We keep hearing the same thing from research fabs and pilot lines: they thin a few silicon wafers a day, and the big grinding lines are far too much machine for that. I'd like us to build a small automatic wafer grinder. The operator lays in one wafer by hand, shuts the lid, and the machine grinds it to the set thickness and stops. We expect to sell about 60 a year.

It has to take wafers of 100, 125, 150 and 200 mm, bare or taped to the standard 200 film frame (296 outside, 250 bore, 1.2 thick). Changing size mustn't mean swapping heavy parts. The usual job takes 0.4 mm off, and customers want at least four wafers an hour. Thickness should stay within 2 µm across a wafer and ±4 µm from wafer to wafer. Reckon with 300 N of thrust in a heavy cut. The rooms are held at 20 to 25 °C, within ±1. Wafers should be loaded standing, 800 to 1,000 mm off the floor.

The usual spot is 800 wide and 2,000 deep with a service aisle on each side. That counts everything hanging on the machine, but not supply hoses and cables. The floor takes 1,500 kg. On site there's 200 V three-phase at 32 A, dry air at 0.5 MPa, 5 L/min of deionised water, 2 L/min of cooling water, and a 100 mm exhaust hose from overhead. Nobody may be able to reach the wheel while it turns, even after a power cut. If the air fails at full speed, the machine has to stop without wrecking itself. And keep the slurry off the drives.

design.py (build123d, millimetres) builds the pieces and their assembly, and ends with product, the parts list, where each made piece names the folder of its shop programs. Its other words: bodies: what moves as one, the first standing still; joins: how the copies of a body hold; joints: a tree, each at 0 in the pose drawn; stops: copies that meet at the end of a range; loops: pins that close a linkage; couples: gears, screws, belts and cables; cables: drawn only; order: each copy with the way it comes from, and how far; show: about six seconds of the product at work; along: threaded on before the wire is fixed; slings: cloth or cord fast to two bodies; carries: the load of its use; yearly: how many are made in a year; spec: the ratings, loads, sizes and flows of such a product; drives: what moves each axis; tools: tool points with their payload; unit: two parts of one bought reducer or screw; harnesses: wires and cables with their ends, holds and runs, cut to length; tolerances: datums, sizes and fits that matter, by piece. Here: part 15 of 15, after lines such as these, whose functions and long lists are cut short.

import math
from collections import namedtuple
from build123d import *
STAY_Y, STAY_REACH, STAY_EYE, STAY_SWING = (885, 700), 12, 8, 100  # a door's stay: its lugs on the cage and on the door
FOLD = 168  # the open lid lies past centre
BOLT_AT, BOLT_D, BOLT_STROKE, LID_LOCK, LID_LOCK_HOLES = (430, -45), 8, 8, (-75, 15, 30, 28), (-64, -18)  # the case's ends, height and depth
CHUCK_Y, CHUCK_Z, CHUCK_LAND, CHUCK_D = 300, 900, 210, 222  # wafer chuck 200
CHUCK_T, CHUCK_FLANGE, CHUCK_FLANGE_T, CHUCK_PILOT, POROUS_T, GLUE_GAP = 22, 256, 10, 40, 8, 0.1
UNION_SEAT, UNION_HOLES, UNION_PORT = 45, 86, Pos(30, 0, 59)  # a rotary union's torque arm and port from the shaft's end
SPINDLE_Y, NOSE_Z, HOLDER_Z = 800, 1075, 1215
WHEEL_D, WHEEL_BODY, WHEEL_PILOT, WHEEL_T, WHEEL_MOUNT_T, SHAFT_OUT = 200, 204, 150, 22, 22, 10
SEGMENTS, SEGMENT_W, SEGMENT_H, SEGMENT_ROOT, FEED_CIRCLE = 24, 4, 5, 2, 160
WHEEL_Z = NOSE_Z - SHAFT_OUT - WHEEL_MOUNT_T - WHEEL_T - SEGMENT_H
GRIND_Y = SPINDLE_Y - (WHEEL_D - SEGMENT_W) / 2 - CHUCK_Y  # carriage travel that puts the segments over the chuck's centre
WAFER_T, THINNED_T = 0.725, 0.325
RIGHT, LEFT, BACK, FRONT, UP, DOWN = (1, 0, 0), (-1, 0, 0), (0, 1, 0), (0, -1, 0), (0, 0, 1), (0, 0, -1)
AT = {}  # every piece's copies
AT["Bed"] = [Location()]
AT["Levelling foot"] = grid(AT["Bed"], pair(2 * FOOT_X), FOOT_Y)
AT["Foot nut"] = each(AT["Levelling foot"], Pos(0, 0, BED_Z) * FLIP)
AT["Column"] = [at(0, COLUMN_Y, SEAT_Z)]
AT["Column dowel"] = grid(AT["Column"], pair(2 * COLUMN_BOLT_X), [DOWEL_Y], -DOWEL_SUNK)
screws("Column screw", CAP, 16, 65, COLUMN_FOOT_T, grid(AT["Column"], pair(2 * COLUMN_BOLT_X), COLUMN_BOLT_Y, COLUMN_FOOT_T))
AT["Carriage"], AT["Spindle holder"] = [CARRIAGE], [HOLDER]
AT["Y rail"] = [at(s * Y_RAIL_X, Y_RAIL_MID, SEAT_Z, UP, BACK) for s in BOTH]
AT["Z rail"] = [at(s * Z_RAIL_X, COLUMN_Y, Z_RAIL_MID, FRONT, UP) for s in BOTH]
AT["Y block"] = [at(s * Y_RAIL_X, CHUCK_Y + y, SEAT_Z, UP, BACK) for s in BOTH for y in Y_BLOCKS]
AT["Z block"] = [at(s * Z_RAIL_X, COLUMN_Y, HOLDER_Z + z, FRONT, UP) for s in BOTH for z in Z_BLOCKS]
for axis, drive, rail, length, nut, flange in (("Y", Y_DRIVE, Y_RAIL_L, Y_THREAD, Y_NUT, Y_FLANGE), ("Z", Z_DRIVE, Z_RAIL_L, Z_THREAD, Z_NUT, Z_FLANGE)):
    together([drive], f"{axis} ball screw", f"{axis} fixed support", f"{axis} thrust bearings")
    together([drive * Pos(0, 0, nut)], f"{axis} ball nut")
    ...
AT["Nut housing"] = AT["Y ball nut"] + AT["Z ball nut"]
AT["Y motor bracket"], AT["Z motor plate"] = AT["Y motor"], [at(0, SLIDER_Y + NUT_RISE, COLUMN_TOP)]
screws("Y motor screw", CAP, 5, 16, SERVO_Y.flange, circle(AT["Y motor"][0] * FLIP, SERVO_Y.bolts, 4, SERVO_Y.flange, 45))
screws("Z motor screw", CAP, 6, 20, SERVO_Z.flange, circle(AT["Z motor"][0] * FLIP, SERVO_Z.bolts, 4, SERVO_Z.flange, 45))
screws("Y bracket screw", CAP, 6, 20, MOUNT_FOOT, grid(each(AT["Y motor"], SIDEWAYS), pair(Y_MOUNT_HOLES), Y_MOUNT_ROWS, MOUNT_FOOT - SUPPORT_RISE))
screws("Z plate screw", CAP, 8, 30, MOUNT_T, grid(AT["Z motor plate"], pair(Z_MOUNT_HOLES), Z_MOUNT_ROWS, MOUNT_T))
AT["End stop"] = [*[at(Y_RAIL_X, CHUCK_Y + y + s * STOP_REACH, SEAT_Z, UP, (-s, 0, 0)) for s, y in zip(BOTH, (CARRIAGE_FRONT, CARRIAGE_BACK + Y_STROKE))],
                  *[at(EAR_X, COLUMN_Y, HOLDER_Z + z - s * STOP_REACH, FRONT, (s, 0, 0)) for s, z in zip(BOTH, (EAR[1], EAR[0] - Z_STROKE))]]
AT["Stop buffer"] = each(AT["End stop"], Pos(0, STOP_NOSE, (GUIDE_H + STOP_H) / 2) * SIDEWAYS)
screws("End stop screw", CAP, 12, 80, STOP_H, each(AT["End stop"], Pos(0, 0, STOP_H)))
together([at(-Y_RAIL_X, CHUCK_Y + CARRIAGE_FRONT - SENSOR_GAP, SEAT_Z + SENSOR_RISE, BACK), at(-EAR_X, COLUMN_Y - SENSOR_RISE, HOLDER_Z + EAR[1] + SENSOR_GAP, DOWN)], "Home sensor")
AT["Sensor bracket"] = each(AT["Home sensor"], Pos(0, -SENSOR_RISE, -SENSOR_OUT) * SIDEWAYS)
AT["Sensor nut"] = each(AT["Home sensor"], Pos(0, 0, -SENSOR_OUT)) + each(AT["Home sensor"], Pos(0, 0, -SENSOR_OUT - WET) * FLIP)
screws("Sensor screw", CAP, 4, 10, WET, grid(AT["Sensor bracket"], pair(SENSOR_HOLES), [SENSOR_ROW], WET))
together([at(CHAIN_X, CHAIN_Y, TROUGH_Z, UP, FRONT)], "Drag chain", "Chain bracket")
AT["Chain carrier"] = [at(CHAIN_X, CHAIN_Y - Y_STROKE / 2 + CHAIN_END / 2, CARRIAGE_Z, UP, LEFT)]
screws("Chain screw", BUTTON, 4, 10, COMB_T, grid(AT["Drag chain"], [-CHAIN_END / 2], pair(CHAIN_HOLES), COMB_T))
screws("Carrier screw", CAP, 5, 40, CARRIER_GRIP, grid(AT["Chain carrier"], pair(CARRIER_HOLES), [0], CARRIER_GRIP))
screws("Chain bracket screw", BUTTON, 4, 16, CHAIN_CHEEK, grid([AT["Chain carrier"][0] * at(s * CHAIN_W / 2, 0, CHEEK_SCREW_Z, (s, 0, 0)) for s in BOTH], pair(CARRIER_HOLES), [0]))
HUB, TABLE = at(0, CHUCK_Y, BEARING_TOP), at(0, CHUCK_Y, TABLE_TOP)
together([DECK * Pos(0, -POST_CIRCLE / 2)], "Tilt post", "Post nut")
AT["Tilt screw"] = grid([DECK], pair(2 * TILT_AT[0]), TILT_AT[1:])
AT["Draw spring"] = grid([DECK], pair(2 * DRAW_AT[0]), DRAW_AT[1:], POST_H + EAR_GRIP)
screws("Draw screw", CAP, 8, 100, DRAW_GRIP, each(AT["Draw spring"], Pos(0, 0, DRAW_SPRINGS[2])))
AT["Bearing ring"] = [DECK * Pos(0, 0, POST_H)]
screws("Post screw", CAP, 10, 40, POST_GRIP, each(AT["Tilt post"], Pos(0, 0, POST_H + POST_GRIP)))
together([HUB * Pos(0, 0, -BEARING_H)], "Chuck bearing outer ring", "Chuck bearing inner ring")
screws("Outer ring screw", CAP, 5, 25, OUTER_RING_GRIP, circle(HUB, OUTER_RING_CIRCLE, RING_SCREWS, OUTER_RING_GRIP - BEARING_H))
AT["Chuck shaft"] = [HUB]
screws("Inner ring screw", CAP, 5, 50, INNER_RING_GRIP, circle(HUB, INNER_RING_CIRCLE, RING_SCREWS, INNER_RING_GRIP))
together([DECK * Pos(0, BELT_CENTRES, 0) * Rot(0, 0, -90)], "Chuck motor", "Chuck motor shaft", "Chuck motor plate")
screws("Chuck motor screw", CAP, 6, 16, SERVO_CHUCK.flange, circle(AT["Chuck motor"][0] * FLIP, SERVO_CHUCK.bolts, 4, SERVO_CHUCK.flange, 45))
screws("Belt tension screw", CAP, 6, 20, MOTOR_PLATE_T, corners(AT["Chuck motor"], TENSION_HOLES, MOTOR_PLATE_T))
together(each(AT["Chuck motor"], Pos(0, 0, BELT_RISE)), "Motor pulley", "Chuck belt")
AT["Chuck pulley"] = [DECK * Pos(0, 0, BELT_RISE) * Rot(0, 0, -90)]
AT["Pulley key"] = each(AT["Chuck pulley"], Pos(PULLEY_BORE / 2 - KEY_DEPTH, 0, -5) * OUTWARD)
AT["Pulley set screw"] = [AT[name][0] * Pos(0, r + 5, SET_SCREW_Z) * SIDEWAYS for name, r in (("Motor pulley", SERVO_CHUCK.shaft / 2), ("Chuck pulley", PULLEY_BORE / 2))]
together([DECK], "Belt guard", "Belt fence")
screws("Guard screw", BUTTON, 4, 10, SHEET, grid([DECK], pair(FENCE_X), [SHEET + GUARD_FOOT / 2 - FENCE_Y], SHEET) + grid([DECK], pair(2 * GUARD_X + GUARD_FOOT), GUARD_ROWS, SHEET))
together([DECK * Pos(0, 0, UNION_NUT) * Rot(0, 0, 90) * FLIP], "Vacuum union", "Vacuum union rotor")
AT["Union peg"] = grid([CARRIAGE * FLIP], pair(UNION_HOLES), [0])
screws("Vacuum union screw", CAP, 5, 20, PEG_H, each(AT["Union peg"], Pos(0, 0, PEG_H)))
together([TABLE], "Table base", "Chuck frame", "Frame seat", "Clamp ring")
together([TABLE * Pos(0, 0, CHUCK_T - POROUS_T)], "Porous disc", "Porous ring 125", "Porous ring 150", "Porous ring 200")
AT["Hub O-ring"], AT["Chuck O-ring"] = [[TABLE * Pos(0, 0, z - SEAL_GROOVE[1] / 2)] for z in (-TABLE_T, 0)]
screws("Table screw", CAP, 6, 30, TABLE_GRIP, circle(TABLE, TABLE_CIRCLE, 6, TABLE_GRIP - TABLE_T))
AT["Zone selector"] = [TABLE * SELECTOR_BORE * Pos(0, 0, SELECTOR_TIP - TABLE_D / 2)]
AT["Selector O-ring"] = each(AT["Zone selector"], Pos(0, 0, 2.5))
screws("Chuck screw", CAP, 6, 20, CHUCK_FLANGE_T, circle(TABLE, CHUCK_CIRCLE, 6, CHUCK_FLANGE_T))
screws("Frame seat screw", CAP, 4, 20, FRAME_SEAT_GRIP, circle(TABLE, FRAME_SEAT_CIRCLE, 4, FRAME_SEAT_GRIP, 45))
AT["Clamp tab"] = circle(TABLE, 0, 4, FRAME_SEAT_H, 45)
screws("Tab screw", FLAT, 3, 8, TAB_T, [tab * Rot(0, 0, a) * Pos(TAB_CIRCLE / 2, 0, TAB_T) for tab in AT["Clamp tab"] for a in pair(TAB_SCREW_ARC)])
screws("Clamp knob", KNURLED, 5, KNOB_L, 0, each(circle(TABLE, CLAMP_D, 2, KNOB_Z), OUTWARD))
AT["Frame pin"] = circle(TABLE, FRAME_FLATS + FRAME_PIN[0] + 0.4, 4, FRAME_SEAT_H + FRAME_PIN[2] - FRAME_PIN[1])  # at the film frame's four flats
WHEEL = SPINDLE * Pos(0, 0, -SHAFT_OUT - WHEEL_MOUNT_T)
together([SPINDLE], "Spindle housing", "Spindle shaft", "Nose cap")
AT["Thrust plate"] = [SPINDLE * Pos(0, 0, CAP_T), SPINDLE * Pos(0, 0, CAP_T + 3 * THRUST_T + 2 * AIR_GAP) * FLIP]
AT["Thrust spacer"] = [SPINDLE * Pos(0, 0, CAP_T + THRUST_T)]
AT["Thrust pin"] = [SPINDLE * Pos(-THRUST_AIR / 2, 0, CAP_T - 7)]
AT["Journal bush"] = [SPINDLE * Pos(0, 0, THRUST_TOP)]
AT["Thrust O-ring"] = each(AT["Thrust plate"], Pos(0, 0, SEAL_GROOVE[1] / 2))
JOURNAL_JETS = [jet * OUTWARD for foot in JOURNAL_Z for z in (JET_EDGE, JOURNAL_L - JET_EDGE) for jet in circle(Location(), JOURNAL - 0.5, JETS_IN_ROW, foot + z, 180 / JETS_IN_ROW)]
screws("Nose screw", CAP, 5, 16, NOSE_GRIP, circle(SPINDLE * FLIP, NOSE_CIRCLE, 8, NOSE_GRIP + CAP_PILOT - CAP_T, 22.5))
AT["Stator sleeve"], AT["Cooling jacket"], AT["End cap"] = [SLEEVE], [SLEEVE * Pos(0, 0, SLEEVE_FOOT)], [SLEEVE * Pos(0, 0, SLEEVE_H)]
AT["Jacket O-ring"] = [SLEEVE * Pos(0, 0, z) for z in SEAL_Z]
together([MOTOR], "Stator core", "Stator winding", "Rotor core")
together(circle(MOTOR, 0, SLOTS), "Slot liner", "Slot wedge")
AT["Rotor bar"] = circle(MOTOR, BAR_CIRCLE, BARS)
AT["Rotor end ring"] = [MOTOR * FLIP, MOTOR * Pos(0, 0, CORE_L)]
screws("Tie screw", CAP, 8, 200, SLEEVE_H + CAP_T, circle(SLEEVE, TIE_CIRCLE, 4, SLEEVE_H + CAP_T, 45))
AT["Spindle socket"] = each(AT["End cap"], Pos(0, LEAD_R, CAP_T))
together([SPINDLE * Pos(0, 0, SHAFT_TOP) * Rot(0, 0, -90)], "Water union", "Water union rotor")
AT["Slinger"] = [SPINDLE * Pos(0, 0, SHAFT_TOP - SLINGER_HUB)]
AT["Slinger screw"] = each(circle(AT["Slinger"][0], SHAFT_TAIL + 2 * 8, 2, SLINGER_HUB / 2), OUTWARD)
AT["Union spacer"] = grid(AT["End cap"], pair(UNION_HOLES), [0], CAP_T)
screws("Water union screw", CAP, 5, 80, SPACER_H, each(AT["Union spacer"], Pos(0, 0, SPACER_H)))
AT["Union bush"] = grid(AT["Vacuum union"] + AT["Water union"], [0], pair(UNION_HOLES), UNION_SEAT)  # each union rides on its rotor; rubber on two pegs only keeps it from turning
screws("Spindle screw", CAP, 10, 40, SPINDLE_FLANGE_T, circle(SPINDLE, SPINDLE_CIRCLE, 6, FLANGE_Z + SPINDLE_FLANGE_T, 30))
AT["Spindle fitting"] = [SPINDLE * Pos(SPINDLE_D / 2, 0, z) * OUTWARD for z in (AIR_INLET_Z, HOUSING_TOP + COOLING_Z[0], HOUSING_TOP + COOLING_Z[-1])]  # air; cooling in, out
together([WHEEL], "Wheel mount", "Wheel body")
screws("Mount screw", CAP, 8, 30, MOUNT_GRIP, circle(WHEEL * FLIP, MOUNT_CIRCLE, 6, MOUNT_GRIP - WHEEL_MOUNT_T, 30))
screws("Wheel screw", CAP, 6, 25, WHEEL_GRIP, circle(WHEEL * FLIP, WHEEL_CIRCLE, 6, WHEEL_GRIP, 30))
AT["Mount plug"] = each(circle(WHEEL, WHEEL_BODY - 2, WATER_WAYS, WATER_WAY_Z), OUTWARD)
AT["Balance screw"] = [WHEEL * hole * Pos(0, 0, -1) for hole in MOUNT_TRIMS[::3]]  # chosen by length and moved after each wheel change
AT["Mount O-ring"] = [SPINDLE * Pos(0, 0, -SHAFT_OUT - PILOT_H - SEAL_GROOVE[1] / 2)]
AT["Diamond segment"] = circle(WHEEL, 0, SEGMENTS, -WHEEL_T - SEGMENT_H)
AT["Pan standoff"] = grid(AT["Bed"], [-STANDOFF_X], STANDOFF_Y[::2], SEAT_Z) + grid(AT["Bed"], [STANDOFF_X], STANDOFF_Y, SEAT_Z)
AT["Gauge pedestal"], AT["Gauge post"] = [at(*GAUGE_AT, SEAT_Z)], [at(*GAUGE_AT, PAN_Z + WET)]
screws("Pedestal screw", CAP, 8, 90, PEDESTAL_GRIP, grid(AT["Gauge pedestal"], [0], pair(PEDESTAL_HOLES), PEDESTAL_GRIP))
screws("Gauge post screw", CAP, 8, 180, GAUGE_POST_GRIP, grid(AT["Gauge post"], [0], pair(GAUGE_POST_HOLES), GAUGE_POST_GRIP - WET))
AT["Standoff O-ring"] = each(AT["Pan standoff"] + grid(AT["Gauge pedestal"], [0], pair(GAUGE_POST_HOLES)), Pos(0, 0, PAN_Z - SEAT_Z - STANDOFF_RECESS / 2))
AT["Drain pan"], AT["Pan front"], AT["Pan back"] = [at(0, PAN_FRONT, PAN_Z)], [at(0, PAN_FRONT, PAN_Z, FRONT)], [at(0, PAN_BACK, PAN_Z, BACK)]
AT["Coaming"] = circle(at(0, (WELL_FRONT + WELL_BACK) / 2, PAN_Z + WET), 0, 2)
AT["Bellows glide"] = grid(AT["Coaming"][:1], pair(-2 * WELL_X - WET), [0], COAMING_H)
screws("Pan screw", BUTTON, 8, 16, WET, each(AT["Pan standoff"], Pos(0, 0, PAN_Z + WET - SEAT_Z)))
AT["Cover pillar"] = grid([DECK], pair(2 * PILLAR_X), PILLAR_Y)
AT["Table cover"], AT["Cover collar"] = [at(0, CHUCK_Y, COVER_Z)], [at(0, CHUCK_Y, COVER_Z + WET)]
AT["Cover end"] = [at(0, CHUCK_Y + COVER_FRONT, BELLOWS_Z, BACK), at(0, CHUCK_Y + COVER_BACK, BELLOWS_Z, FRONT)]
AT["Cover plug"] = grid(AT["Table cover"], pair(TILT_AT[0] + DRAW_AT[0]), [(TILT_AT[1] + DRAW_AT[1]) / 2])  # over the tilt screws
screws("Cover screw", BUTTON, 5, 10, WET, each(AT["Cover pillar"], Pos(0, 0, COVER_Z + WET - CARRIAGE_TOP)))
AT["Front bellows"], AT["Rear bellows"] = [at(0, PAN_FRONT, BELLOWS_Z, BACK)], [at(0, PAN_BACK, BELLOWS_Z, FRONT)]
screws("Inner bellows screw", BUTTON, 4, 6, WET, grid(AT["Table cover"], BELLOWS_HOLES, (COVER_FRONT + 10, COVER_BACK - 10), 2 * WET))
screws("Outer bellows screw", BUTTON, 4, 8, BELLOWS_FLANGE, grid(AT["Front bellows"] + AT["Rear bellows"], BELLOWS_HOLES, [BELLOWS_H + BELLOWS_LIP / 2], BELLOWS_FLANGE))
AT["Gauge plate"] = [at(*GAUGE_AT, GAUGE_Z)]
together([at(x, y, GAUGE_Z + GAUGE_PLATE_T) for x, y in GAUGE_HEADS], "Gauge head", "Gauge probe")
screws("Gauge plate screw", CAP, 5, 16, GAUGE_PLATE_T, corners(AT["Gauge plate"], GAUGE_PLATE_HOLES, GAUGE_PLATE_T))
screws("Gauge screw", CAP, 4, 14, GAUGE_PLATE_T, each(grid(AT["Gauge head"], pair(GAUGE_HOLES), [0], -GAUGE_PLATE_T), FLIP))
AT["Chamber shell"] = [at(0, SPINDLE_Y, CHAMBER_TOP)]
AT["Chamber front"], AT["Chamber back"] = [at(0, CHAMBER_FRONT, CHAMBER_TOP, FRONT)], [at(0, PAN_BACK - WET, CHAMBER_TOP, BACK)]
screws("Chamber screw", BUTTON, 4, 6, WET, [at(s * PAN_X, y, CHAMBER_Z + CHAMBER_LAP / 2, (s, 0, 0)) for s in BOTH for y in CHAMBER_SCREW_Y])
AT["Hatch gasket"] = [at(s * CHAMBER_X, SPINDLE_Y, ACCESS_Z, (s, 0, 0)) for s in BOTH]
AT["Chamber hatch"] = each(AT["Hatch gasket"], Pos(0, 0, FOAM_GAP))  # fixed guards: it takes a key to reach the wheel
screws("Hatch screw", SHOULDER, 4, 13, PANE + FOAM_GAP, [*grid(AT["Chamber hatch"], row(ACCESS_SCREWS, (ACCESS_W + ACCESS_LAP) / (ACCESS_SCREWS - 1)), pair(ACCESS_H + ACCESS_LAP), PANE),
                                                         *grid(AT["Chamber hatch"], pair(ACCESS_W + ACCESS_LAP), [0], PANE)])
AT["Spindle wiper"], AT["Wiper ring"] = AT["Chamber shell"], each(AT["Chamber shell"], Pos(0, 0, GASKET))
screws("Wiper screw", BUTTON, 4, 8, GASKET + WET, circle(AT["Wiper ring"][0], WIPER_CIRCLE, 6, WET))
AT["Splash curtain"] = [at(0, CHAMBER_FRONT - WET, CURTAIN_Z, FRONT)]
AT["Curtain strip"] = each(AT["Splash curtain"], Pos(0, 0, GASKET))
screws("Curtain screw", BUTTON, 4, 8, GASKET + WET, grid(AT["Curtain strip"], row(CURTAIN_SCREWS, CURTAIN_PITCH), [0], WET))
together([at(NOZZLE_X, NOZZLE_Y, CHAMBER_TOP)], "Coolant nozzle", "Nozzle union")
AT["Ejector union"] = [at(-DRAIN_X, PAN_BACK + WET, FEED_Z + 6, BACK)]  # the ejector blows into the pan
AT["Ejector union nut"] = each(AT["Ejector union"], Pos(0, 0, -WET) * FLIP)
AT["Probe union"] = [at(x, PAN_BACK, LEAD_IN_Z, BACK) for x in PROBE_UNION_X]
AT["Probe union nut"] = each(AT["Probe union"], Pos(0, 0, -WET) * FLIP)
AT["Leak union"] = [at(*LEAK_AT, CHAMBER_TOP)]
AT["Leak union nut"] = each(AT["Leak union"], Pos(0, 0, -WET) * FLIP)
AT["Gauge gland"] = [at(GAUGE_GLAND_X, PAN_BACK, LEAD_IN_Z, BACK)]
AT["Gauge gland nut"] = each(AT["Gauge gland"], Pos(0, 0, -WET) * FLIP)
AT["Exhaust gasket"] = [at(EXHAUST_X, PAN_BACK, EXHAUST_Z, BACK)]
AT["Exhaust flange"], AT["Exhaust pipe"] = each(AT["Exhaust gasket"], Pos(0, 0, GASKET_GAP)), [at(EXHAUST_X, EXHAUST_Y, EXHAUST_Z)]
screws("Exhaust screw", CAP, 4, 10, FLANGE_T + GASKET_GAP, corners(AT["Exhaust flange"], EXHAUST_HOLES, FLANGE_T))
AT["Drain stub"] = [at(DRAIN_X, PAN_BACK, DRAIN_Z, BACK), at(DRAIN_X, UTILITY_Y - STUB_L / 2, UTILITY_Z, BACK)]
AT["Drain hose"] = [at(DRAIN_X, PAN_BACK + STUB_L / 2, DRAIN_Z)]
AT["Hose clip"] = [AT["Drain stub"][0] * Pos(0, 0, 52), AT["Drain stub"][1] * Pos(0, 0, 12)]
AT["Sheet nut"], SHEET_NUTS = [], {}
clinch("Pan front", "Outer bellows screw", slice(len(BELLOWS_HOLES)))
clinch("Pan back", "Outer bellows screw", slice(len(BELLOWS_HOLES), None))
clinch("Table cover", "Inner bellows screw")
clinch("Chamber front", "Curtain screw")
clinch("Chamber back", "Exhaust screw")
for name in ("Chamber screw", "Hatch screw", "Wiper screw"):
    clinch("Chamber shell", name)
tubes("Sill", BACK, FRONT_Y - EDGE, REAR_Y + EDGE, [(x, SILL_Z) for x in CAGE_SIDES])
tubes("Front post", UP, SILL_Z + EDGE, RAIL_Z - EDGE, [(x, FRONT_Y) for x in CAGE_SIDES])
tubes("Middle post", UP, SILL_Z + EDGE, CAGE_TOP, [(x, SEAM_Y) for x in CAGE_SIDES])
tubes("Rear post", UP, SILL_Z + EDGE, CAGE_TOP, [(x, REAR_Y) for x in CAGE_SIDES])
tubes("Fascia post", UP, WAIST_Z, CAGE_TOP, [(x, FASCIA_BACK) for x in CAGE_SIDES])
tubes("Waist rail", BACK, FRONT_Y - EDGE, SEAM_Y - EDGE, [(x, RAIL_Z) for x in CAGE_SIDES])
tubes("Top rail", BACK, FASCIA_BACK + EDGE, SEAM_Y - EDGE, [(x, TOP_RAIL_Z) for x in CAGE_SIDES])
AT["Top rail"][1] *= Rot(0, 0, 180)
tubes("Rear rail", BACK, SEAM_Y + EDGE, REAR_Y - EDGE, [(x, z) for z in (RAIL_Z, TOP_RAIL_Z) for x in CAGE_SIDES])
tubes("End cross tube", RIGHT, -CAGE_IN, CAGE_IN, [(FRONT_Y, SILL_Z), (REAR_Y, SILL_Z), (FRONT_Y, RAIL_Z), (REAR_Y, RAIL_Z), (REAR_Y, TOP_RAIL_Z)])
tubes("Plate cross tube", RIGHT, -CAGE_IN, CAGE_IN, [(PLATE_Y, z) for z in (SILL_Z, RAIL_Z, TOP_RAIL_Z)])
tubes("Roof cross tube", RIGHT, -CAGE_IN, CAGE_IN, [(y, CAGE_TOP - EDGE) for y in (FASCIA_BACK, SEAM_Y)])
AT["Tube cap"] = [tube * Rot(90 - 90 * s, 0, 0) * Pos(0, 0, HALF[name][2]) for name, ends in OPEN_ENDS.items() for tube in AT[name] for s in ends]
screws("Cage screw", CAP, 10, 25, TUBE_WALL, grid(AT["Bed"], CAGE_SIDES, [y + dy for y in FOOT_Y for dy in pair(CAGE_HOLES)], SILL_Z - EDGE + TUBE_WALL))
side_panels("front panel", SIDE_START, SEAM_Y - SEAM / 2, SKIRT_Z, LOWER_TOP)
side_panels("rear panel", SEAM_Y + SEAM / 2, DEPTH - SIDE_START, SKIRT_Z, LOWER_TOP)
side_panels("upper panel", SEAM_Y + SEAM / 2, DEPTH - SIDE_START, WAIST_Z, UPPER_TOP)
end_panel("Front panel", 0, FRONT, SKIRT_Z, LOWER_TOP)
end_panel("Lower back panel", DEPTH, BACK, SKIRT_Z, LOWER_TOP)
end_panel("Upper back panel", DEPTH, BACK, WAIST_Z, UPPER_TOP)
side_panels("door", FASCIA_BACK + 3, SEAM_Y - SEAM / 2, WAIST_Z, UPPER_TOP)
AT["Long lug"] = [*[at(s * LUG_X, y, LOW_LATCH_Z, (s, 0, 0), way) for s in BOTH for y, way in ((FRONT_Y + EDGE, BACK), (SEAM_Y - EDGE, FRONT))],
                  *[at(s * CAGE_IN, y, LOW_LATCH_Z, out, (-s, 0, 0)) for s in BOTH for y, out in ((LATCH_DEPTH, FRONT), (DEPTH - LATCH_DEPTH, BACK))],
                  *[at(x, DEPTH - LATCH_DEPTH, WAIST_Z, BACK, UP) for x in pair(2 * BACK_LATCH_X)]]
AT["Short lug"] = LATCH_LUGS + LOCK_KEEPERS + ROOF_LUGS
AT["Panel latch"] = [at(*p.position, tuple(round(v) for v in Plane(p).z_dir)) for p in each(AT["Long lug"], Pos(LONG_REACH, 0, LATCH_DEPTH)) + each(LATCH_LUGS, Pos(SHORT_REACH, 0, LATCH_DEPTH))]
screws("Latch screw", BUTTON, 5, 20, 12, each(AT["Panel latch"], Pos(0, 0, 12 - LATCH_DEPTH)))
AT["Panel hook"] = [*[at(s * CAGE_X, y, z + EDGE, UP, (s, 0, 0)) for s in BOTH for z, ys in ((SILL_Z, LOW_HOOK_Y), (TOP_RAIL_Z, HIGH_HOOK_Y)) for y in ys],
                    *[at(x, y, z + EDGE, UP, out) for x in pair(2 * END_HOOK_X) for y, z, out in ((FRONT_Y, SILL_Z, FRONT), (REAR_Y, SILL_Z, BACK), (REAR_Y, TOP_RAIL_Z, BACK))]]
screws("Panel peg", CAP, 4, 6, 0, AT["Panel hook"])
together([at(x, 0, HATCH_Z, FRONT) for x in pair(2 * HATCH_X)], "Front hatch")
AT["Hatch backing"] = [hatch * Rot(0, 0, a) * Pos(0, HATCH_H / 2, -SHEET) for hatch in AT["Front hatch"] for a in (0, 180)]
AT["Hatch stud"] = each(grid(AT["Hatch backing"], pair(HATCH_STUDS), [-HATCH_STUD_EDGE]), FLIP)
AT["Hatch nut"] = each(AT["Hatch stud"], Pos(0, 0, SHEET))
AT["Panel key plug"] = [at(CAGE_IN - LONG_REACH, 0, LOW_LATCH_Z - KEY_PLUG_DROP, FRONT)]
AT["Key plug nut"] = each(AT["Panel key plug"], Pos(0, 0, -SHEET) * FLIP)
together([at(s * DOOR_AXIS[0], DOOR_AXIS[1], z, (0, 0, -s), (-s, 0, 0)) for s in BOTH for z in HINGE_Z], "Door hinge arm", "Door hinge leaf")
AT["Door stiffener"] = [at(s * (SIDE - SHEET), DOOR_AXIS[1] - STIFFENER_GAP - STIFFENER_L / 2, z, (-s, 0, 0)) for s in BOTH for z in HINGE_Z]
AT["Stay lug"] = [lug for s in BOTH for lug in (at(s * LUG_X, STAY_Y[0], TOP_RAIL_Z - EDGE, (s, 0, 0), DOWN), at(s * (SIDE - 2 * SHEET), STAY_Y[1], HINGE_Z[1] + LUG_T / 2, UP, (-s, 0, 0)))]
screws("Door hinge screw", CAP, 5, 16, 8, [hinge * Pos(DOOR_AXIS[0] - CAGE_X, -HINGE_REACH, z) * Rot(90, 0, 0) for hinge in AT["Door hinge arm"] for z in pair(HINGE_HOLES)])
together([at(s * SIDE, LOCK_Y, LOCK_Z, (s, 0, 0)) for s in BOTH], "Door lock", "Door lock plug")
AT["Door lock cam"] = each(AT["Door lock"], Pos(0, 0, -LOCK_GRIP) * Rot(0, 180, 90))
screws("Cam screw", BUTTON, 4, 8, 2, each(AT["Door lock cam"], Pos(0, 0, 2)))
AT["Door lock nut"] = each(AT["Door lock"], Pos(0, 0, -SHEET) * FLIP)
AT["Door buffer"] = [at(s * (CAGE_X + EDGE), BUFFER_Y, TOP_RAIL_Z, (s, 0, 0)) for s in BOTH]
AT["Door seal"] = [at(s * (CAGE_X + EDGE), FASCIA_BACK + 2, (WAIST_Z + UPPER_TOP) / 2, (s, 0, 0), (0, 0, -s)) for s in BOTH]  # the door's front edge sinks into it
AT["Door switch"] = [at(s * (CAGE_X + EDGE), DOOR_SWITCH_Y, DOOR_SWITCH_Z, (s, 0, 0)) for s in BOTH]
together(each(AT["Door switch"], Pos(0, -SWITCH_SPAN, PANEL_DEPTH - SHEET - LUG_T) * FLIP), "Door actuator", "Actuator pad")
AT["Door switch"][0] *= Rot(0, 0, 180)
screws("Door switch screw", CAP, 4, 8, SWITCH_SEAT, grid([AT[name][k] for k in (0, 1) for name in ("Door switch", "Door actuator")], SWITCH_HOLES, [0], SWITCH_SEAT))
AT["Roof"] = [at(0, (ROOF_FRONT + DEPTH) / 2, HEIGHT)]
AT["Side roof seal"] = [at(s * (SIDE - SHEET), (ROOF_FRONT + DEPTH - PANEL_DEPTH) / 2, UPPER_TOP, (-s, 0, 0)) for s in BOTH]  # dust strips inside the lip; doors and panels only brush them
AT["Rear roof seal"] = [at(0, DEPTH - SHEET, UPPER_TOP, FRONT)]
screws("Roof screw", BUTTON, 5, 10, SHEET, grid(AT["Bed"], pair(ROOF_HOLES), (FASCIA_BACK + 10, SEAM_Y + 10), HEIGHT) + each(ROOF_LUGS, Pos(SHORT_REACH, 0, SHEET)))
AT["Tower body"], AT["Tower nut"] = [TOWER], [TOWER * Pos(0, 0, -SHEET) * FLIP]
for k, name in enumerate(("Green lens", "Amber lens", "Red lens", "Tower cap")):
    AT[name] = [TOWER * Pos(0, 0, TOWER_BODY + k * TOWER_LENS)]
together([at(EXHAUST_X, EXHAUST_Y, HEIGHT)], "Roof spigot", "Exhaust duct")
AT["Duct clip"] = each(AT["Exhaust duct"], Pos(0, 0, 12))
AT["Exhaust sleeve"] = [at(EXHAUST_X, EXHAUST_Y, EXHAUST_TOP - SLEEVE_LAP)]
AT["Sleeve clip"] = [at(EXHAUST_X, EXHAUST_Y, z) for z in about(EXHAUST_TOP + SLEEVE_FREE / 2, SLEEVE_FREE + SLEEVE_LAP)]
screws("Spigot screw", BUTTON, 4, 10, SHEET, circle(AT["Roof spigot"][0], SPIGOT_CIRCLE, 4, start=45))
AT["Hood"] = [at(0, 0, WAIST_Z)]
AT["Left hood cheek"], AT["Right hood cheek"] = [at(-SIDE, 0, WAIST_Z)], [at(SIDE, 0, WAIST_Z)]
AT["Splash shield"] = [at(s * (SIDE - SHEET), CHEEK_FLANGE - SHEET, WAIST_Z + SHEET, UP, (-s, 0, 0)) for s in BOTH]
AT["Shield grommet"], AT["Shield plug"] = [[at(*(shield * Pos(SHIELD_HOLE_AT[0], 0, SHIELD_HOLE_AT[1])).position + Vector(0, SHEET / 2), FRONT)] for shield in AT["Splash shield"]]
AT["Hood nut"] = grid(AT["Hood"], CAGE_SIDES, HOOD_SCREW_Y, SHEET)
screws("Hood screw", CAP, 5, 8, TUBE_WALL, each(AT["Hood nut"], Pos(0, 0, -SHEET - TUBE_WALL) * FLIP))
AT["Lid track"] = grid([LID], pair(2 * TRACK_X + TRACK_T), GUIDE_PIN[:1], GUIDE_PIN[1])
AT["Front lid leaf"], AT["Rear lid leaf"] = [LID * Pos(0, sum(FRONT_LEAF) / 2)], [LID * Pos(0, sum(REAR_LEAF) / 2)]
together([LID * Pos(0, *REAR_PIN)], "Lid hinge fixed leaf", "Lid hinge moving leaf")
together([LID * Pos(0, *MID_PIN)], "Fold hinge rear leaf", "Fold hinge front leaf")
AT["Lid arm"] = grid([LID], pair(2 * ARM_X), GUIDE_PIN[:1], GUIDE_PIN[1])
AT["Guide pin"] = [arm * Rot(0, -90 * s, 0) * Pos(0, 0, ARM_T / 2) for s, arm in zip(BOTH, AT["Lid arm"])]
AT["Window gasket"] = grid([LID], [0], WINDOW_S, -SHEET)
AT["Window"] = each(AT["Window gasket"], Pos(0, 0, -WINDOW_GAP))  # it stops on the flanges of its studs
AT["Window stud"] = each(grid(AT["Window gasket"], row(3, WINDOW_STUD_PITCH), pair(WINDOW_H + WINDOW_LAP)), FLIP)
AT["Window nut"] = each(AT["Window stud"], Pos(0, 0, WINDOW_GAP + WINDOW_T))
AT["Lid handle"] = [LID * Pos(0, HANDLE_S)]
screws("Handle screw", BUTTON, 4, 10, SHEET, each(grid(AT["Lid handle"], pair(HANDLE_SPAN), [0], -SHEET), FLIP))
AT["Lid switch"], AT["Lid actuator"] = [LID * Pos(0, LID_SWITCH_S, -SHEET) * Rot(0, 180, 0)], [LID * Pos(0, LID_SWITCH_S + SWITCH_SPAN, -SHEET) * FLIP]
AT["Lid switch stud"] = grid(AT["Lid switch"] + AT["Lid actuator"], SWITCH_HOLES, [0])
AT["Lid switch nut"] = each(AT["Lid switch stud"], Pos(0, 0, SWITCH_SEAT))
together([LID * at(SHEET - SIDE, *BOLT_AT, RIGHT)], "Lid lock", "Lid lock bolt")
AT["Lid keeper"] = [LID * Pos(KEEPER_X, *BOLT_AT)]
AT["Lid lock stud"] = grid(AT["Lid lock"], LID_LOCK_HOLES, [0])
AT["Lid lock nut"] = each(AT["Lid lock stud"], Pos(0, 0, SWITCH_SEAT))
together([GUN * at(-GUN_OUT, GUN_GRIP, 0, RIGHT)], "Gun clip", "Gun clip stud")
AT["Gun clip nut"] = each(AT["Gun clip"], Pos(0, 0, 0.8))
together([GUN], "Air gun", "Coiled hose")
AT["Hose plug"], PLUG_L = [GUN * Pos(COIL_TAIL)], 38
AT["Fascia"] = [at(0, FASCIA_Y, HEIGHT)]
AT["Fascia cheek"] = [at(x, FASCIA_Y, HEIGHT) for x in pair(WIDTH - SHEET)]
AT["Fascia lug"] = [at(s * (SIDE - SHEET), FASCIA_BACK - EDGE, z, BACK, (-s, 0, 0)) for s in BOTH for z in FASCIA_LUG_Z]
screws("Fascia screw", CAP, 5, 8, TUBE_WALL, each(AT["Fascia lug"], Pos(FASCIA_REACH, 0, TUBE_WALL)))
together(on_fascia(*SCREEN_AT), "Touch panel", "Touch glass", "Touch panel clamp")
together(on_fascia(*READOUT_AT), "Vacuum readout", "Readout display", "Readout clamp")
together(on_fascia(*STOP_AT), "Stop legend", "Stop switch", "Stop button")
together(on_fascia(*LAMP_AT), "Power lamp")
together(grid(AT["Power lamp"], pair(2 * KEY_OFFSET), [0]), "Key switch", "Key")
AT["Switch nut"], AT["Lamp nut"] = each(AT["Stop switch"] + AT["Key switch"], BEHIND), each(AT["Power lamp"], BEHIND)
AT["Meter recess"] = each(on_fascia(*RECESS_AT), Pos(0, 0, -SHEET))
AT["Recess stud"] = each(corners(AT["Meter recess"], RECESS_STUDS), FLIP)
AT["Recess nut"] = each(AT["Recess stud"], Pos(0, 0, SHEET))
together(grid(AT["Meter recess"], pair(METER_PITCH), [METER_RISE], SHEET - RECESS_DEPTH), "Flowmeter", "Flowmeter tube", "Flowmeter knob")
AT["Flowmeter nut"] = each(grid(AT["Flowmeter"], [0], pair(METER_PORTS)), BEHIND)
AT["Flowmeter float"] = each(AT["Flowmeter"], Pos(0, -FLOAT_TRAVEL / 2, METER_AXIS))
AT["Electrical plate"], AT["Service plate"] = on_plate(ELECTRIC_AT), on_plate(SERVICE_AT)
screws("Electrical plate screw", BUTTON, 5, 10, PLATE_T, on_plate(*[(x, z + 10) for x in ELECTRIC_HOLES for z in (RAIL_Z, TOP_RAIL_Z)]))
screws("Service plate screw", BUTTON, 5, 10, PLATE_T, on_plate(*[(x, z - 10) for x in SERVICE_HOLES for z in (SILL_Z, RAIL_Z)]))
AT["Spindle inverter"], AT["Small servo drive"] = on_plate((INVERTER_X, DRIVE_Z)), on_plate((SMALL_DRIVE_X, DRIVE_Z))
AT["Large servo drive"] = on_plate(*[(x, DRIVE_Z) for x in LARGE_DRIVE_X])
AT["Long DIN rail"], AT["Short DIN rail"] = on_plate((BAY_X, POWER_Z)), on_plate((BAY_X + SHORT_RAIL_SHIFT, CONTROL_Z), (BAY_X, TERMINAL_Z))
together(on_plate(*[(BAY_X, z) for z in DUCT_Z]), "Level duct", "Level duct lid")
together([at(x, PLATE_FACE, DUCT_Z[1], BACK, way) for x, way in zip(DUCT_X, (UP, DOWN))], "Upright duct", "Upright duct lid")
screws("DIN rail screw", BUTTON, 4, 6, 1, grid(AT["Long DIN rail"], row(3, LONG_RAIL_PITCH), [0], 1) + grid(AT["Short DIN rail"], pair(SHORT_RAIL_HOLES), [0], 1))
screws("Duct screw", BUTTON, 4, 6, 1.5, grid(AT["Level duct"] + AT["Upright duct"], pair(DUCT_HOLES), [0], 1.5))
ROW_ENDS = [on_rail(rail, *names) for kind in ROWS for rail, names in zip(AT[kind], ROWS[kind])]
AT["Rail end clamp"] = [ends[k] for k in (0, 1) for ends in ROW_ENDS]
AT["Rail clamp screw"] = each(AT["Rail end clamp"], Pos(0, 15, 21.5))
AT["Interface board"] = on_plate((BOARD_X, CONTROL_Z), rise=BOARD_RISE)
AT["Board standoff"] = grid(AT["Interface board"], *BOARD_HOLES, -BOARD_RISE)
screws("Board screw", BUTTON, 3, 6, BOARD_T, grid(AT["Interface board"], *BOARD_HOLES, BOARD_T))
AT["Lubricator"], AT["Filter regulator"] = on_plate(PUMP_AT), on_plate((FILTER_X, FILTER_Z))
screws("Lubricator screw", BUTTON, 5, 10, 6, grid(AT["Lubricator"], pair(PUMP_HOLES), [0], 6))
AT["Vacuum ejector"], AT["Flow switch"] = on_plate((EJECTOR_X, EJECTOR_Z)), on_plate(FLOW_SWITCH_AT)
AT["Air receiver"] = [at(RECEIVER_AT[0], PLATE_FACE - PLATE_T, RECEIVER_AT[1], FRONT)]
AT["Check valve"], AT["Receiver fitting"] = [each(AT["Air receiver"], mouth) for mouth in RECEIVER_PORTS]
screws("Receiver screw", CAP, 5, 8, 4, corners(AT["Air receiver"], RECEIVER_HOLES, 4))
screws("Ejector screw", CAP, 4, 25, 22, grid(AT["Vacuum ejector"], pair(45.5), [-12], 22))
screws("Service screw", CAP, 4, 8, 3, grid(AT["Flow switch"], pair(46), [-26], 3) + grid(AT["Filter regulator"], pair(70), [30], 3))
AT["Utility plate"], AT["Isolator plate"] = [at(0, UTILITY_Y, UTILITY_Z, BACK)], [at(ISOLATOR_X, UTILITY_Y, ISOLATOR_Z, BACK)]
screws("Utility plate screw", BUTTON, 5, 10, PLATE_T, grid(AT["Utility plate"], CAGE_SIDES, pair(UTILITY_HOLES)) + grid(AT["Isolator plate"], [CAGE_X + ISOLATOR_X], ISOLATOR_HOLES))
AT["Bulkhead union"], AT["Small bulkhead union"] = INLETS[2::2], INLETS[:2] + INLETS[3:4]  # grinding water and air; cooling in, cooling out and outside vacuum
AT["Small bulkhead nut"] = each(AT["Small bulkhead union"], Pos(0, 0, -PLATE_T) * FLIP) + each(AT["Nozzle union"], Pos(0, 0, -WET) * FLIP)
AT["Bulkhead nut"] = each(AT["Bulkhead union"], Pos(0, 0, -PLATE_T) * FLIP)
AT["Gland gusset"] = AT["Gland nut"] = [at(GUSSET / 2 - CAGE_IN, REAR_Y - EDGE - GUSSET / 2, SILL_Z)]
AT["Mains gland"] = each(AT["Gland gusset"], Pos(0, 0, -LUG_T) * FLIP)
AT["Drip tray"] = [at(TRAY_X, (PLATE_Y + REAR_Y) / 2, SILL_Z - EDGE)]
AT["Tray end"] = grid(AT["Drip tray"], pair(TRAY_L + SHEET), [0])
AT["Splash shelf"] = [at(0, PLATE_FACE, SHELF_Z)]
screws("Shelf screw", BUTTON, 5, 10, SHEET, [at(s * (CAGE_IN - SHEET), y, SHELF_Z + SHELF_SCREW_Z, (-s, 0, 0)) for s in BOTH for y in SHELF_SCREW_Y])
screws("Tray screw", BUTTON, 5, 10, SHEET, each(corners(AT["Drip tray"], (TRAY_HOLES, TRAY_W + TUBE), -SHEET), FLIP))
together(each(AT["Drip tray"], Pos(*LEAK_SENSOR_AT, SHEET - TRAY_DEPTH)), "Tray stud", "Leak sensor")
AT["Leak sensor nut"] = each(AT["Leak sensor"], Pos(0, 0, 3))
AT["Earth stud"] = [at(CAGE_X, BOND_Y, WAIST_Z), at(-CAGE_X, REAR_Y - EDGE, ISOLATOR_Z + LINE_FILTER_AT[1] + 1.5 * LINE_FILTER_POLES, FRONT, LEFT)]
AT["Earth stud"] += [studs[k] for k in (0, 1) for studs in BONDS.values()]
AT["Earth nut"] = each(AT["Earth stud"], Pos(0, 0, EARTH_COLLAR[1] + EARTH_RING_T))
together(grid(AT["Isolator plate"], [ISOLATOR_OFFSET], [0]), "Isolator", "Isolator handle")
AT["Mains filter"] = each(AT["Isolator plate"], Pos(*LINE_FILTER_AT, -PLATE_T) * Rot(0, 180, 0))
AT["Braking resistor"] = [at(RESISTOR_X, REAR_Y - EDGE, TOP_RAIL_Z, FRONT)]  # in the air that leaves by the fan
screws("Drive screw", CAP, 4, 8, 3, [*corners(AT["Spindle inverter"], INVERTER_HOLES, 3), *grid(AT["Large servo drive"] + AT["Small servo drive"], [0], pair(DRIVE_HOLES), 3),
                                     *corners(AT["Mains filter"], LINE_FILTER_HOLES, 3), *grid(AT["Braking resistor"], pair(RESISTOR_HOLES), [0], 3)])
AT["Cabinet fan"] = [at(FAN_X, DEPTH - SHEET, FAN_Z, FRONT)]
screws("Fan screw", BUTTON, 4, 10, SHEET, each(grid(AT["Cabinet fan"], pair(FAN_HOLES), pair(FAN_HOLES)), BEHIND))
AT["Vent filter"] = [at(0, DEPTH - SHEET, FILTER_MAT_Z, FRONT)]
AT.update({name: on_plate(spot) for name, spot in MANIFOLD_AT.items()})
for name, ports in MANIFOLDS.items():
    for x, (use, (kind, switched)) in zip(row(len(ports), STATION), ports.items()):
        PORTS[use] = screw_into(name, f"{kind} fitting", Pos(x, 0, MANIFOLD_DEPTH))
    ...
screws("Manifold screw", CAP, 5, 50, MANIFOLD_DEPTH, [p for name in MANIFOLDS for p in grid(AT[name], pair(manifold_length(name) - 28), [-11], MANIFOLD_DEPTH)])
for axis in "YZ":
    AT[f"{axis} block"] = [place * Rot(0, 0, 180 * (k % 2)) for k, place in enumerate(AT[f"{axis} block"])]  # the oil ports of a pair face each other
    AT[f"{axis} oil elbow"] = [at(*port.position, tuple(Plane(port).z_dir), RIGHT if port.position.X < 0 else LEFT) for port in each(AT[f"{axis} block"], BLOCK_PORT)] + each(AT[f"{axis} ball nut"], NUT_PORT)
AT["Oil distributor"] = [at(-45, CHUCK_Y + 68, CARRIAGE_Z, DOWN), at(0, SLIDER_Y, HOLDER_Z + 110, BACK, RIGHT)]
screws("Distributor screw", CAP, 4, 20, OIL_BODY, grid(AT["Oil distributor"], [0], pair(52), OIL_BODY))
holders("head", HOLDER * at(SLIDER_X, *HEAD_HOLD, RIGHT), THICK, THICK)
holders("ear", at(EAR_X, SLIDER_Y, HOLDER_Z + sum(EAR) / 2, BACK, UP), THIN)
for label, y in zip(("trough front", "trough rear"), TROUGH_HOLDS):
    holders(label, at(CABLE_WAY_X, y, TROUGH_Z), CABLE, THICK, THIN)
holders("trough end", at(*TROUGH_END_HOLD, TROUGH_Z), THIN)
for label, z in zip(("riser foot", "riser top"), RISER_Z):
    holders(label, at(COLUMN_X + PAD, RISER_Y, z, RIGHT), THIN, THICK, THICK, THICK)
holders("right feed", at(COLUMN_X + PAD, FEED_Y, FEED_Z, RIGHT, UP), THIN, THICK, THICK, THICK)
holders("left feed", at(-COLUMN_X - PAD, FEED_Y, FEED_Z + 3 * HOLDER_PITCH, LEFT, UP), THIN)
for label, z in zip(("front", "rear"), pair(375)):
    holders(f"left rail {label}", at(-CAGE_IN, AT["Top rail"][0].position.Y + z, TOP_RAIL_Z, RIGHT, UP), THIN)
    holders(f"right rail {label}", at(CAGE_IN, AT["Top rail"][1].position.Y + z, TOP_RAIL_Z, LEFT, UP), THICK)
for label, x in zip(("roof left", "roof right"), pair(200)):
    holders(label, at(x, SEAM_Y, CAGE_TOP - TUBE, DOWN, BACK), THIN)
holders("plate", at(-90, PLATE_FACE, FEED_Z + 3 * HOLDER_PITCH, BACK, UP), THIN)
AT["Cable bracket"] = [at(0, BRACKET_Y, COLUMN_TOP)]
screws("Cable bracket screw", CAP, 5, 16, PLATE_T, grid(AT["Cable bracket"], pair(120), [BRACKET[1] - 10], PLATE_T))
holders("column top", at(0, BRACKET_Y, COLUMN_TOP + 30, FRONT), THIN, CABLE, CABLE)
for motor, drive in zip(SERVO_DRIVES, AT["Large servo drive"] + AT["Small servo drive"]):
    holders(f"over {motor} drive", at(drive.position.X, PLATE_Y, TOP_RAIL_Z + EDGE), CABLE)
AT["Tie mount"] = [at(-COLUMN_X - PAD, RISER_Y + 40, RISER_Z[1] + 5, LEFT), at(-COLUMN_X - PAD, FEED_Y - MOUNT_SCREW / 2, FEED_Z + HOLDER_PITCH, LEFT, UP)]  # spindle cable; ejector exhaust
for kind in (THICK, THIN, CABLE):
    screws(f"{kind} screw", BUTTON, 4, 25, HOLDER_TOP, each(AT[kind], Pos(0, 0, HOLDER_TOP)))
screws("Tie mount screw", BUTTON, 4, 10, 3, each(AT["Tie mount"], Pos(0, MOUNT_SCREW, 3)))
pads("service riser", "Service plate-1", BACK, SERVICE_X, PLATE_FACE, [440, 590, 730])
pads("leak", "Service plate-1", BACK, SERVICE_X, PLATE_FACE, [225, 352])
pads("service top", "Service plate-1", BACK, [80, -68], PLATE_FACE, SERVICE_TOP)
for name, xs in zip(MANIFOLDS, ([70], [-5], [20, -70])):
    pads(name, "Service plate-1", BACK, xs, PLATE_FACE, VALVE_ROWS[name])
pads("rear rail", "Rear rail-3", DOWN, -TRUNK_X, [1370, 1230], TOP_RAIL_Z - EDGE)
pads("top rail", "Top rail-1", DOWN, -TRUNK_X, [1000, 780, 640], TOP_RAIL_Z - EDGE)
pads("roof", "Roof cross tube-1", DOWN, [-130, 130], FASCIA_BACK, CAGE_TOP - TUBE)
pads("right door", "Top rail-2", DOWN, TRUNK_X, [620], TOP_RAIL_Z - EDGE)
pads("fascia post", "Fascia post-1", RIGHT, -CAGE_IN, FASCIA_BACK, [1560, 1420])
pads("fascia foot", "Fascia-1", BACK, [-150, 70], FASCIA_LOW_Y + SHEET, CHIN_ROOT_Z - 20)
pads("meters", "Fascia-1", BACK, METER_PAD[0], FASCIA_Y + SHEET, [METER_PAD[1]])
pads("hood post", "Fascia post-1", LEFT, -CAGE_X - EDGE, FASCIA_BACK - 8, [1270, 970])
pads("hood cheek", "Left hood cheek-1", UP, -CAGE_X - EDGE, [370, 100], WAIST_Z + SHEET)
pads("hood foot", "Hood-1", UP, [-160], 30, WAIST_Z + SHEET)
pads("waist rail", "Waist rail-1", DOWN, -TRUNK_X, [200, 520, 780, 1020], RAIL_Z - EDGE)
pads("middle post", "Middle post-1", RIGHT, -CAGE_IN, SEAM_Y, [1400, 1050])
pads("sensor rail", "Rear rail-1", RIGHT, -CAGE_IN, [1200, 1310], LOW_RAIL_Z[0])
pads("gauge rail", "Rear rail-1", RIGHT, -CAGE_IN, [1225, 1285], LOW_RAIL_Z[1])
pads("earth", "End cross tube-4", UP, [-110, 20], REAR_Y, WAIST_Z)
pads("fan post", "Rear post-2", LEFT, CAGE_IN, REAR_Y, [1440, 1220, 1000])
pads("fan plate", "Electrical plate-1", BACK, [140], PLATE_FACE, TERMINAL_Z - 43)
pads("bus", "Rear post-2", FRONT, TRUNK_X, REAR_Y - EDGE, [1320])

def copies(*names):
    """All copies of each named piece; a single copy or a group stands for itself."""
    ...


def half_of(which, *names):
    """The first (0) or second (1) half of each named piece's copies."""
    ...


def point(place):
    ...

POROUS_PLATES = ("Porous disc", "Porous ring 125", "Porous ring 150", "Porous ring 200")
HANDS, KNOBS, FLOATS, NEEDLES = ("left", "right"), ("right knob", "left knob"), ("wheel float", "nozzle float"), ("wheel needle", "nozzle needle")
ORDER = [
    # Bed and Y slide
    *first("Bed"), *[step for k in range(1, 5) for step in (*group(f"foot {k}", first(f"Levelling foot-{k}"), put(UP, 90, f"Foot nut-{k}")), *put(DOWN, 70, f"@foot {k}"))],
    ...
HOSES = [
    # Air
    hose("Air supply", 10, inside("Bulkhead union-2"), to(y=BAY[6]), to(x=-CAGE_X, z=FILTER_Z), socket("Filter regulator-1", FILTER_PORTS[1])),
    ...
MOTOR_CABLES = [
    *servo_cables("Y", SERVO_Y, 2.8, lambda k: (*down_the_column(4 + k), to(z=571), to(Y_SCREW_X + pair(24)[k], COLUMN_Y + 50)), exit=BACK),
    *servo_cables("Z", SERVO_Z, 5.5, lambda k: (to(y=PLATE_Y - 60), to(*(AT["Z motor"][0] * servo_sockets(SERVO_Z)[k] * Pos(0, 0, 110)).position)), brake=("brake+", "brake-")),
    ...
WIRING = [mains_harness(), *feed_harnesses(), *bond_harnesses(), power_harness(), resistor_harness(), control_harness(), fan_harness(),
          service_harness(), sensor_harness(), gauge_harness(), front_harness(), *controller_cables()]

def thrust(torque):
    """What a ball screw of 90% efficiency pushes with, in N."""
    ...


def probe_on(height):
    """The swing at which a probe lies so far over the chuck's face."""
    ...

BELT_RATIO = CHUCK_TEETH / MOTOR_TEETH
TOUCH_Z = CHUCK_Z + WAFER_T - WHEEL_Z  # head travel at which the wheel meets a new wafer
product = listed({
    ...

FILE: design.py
    # Supplies
    #   200 V three-phase, 32 A: mains gland, isolator, filter, main breaker, two contactors in series, inverter, and by a 10 A breaker the servo drives; 4 x 6 mm2
    #   200 V, 6 A: control breaker, to the power supply; 1.5 mm2
    #   24 V DC, 5 A: power supply, to controller, safety relay, Z brake, fan and interface board, which fuses all that it feeds
    #   Air 0.5 MPa, grinding water 5 L/min, cooling water 2 L/min, outside vacuum: bulkhead unions; tube 10 and 8
    #   Earth, 6 mm2: terminals to the cage, and from it to the filter, both doors and the bay's three panels; roof, fascia, hood and bed by their screws, on masked spots
    # Loads and inputs
    #   Spindle motor, 19 A: inverter; 4 x 4 screened, looped from the column's side
    #   Braking resistor, 8 A in pulses: the inverter's chopper; its own leads
    #   Z motor, 5.5 A, with 24 V brake: first large servo drive; 6 x 0.75 screened, and encoder cable
    #   Chuck motor, 5.5 A: second large servo drive; 4 x 0.75 screened, and encoder cable, in the drag chain
    #   Y motor, 2.8 A: small servo drive; 4 x 0.75 screened, and encoder cable, down the column's core
    #   Three air and six water valves, lubricator, pressure and flow switch, leak sensor: IO module, by the interface board; service harness
    #   Tower, power lamp, vacuum readout, two key switches: IO module, by the interface board; front harness
    #   Two home sensors: IO module; two height gauges: the board's amplifiers, to the controller's analogue inputs; sensor and gauge harnesses
    #   Stop button, lid switch, lid lock, two door switches: two channels in series on the safety relay, which drops both contactors; front harness
    #   Lid lock's solenoid, 0.25 A: the inverter's safe standstill output, which 24 V keeps alive with the contactors open,
    #     in series with the controller's relay contact, which is open unless the lid is to be released; front harness
    #   Low-flow contacts of both flowmeters, in series: controller, which lifts the head when grinding water fails; front harness
    #   Touch panel: controller, by Cat6 in the front harness. Drives and inverter: controller, by the motion bus
    "harnesses": HOSES + MOTOR_CABLES + WIRING,
    "drives": [
        {"joint": "y axis", "by": ["Y motor-1", "Y motor shaft-1"], "rated": thrust(1.27), "peak": thrust(3.8), "speed": 200, "brake": False},
        {"joint": "z axis", "by": ["Z motor-1", "Z motor shaft-1"], "rated": thrust(2.39), "peak": thrust(7.2), "speed": 50, "brake": True},
        {"joint": "spindle", "by": ["Stator core-1", "Rotor core-1"], "rated": 5.9, "peak": 8.8, "speed": 7000 * 6, "brake": False},
        {"joint": "chuck", "by": ["Chuck motor-1", "Chuck motor shaft-1"], "rated": round(2.39 * BELT_RATIO * 0.97, 1), "peak": round(7.2 * BELT_RATIO * 0.97, 1), "speed": 300 * 6, "brake": False},
        *[{"joint": name, "by": half_of(k, "Gauge head", "Gauge probe"), "rated": 0.1, "peak": 0.15, "speed": 5, "brake": False} for k, name in enumerate(("rim probe", "wafer probe"))],
        {"joint": "lid lock", "by": copies("Lid lock", "Lid lock bolt"), "rated": 4, "peak": 8, "speed": 100, "brake": False},
    ],
    "tools": [
        {"on": "Porous disc-1", "at": [0, CHUCK_Y, CHUCK_Z], "payload_kg": 2},  # a stack of wafers on its carrier or frame
        {"on": "Wheel body-1", "at": [0, SPINDLE_Y, WHEEL_Z], "payload_kg": 1},  # a steel-bodied wheel weighs this much more
    ],
    "carries": [{"on": ["Porous disc-1"], "newtons": 300}],  # thrust of a coarse cut
    "tolerances": {"together": [["Bed", "Column"]]},  # the two dowel holes
    "order": ORDER,
    "show": [
        {"move": {"power key": 90, "lid lock": BOLT_STROKE, "left lock": 90, **dict.fromkeys(NEEDLES, 360)}, "seconds": 0.3},
        {"move": {"lid": FOLD, "left door": STAY_SWING}, "seconds": 0.8},
        {"move": {"y axis": GRIND_Y, "wheel float": 60, "nozzle float": 40}, "seconds": 1},
        {"move": {"z axis": round(TOUCH_Z + 0.05, 2), "spindle": 720, "chuck": 90, "rim probe": probe_on(0), "wafer probe": probe_on(WAFER_T)}, "seconds": 1},
        {"move": {"z axis": round(TOUCH_Z - WAFER_T + THINNED_T, 2), "spindle": 2880, "chuck": 360, "wafer probe": probe_on(THINNED_T)}, "seconds": 1.5, "steady": True},
        {"move": {"z axis": 0, "rim probe": 0, "wafer probe": 0}, "seconds": 0.6},
        {"move": {"y axis": 0, "wheel float": 0, "nozzle float": 0}, "seconds": 0.9},
        {"move": {"lid": 0, "left door": 0}, "seconds": 0.6},
        {"move": {"lid lock": 0}, "seconds": 0.1},
    ],
    "spec": {
        "grams": 1_300_000,
        "wafer": 200, "rpm": 7000, "watts": 4200, "volts": 200, "bar": 5,
        "mates": [["Porous ring 200-1", "wafer chuck 200", [0, CHUCK_Y, CHUCK_Z], list(UP)]],
        "wetted": copies("Chuck frame", *POROUS_PLATES, "Table base", "Chuck shaft", "Spindle shaft", "Wheel mount", "Wheel body", "Drain pan", "Chamber shell", "Table cover"),
        "flows": [
            {"of": "water", "bar": 3, "in": point(AT["Water union"][0] * UNION_PORT), "out": point(WHEEL * Pos(FEED_CIRCLE / 2, 0, 2 - WHEEL_T)), "bore": 3},  # one of six jets
            {"of": "water", "bar": 3, "in": point(AT["Spindle fitting"][1] * Pos(0, 0, 15)), "out": point(AT["Spindle fitting"][2] * Pos(0, 0, 15)), "bore": 4},  # round the stator
            {"of": "air", "bar": 5, "in": point(AT["Spindle fitting"][0] * Pos(0, 0, 15)), "out": point(AT["Journal bush"][0] * JOURNAL_JETS[4] * Pos(0, 0, 6)), "bore": 2.5},  # as far as one jet of the lower bearing
            {"of": "vacuum", "bar": -0.9, "in": point(TABLE * Pos(0, 0, CHUCK_T - POROUS_T - 4)), "out": point(AT["Vacuum union"][0] * UNION_PORT), "bore": 5},
        ],
        "meets": ["deionised water", "silicon slurry"],
    },
})
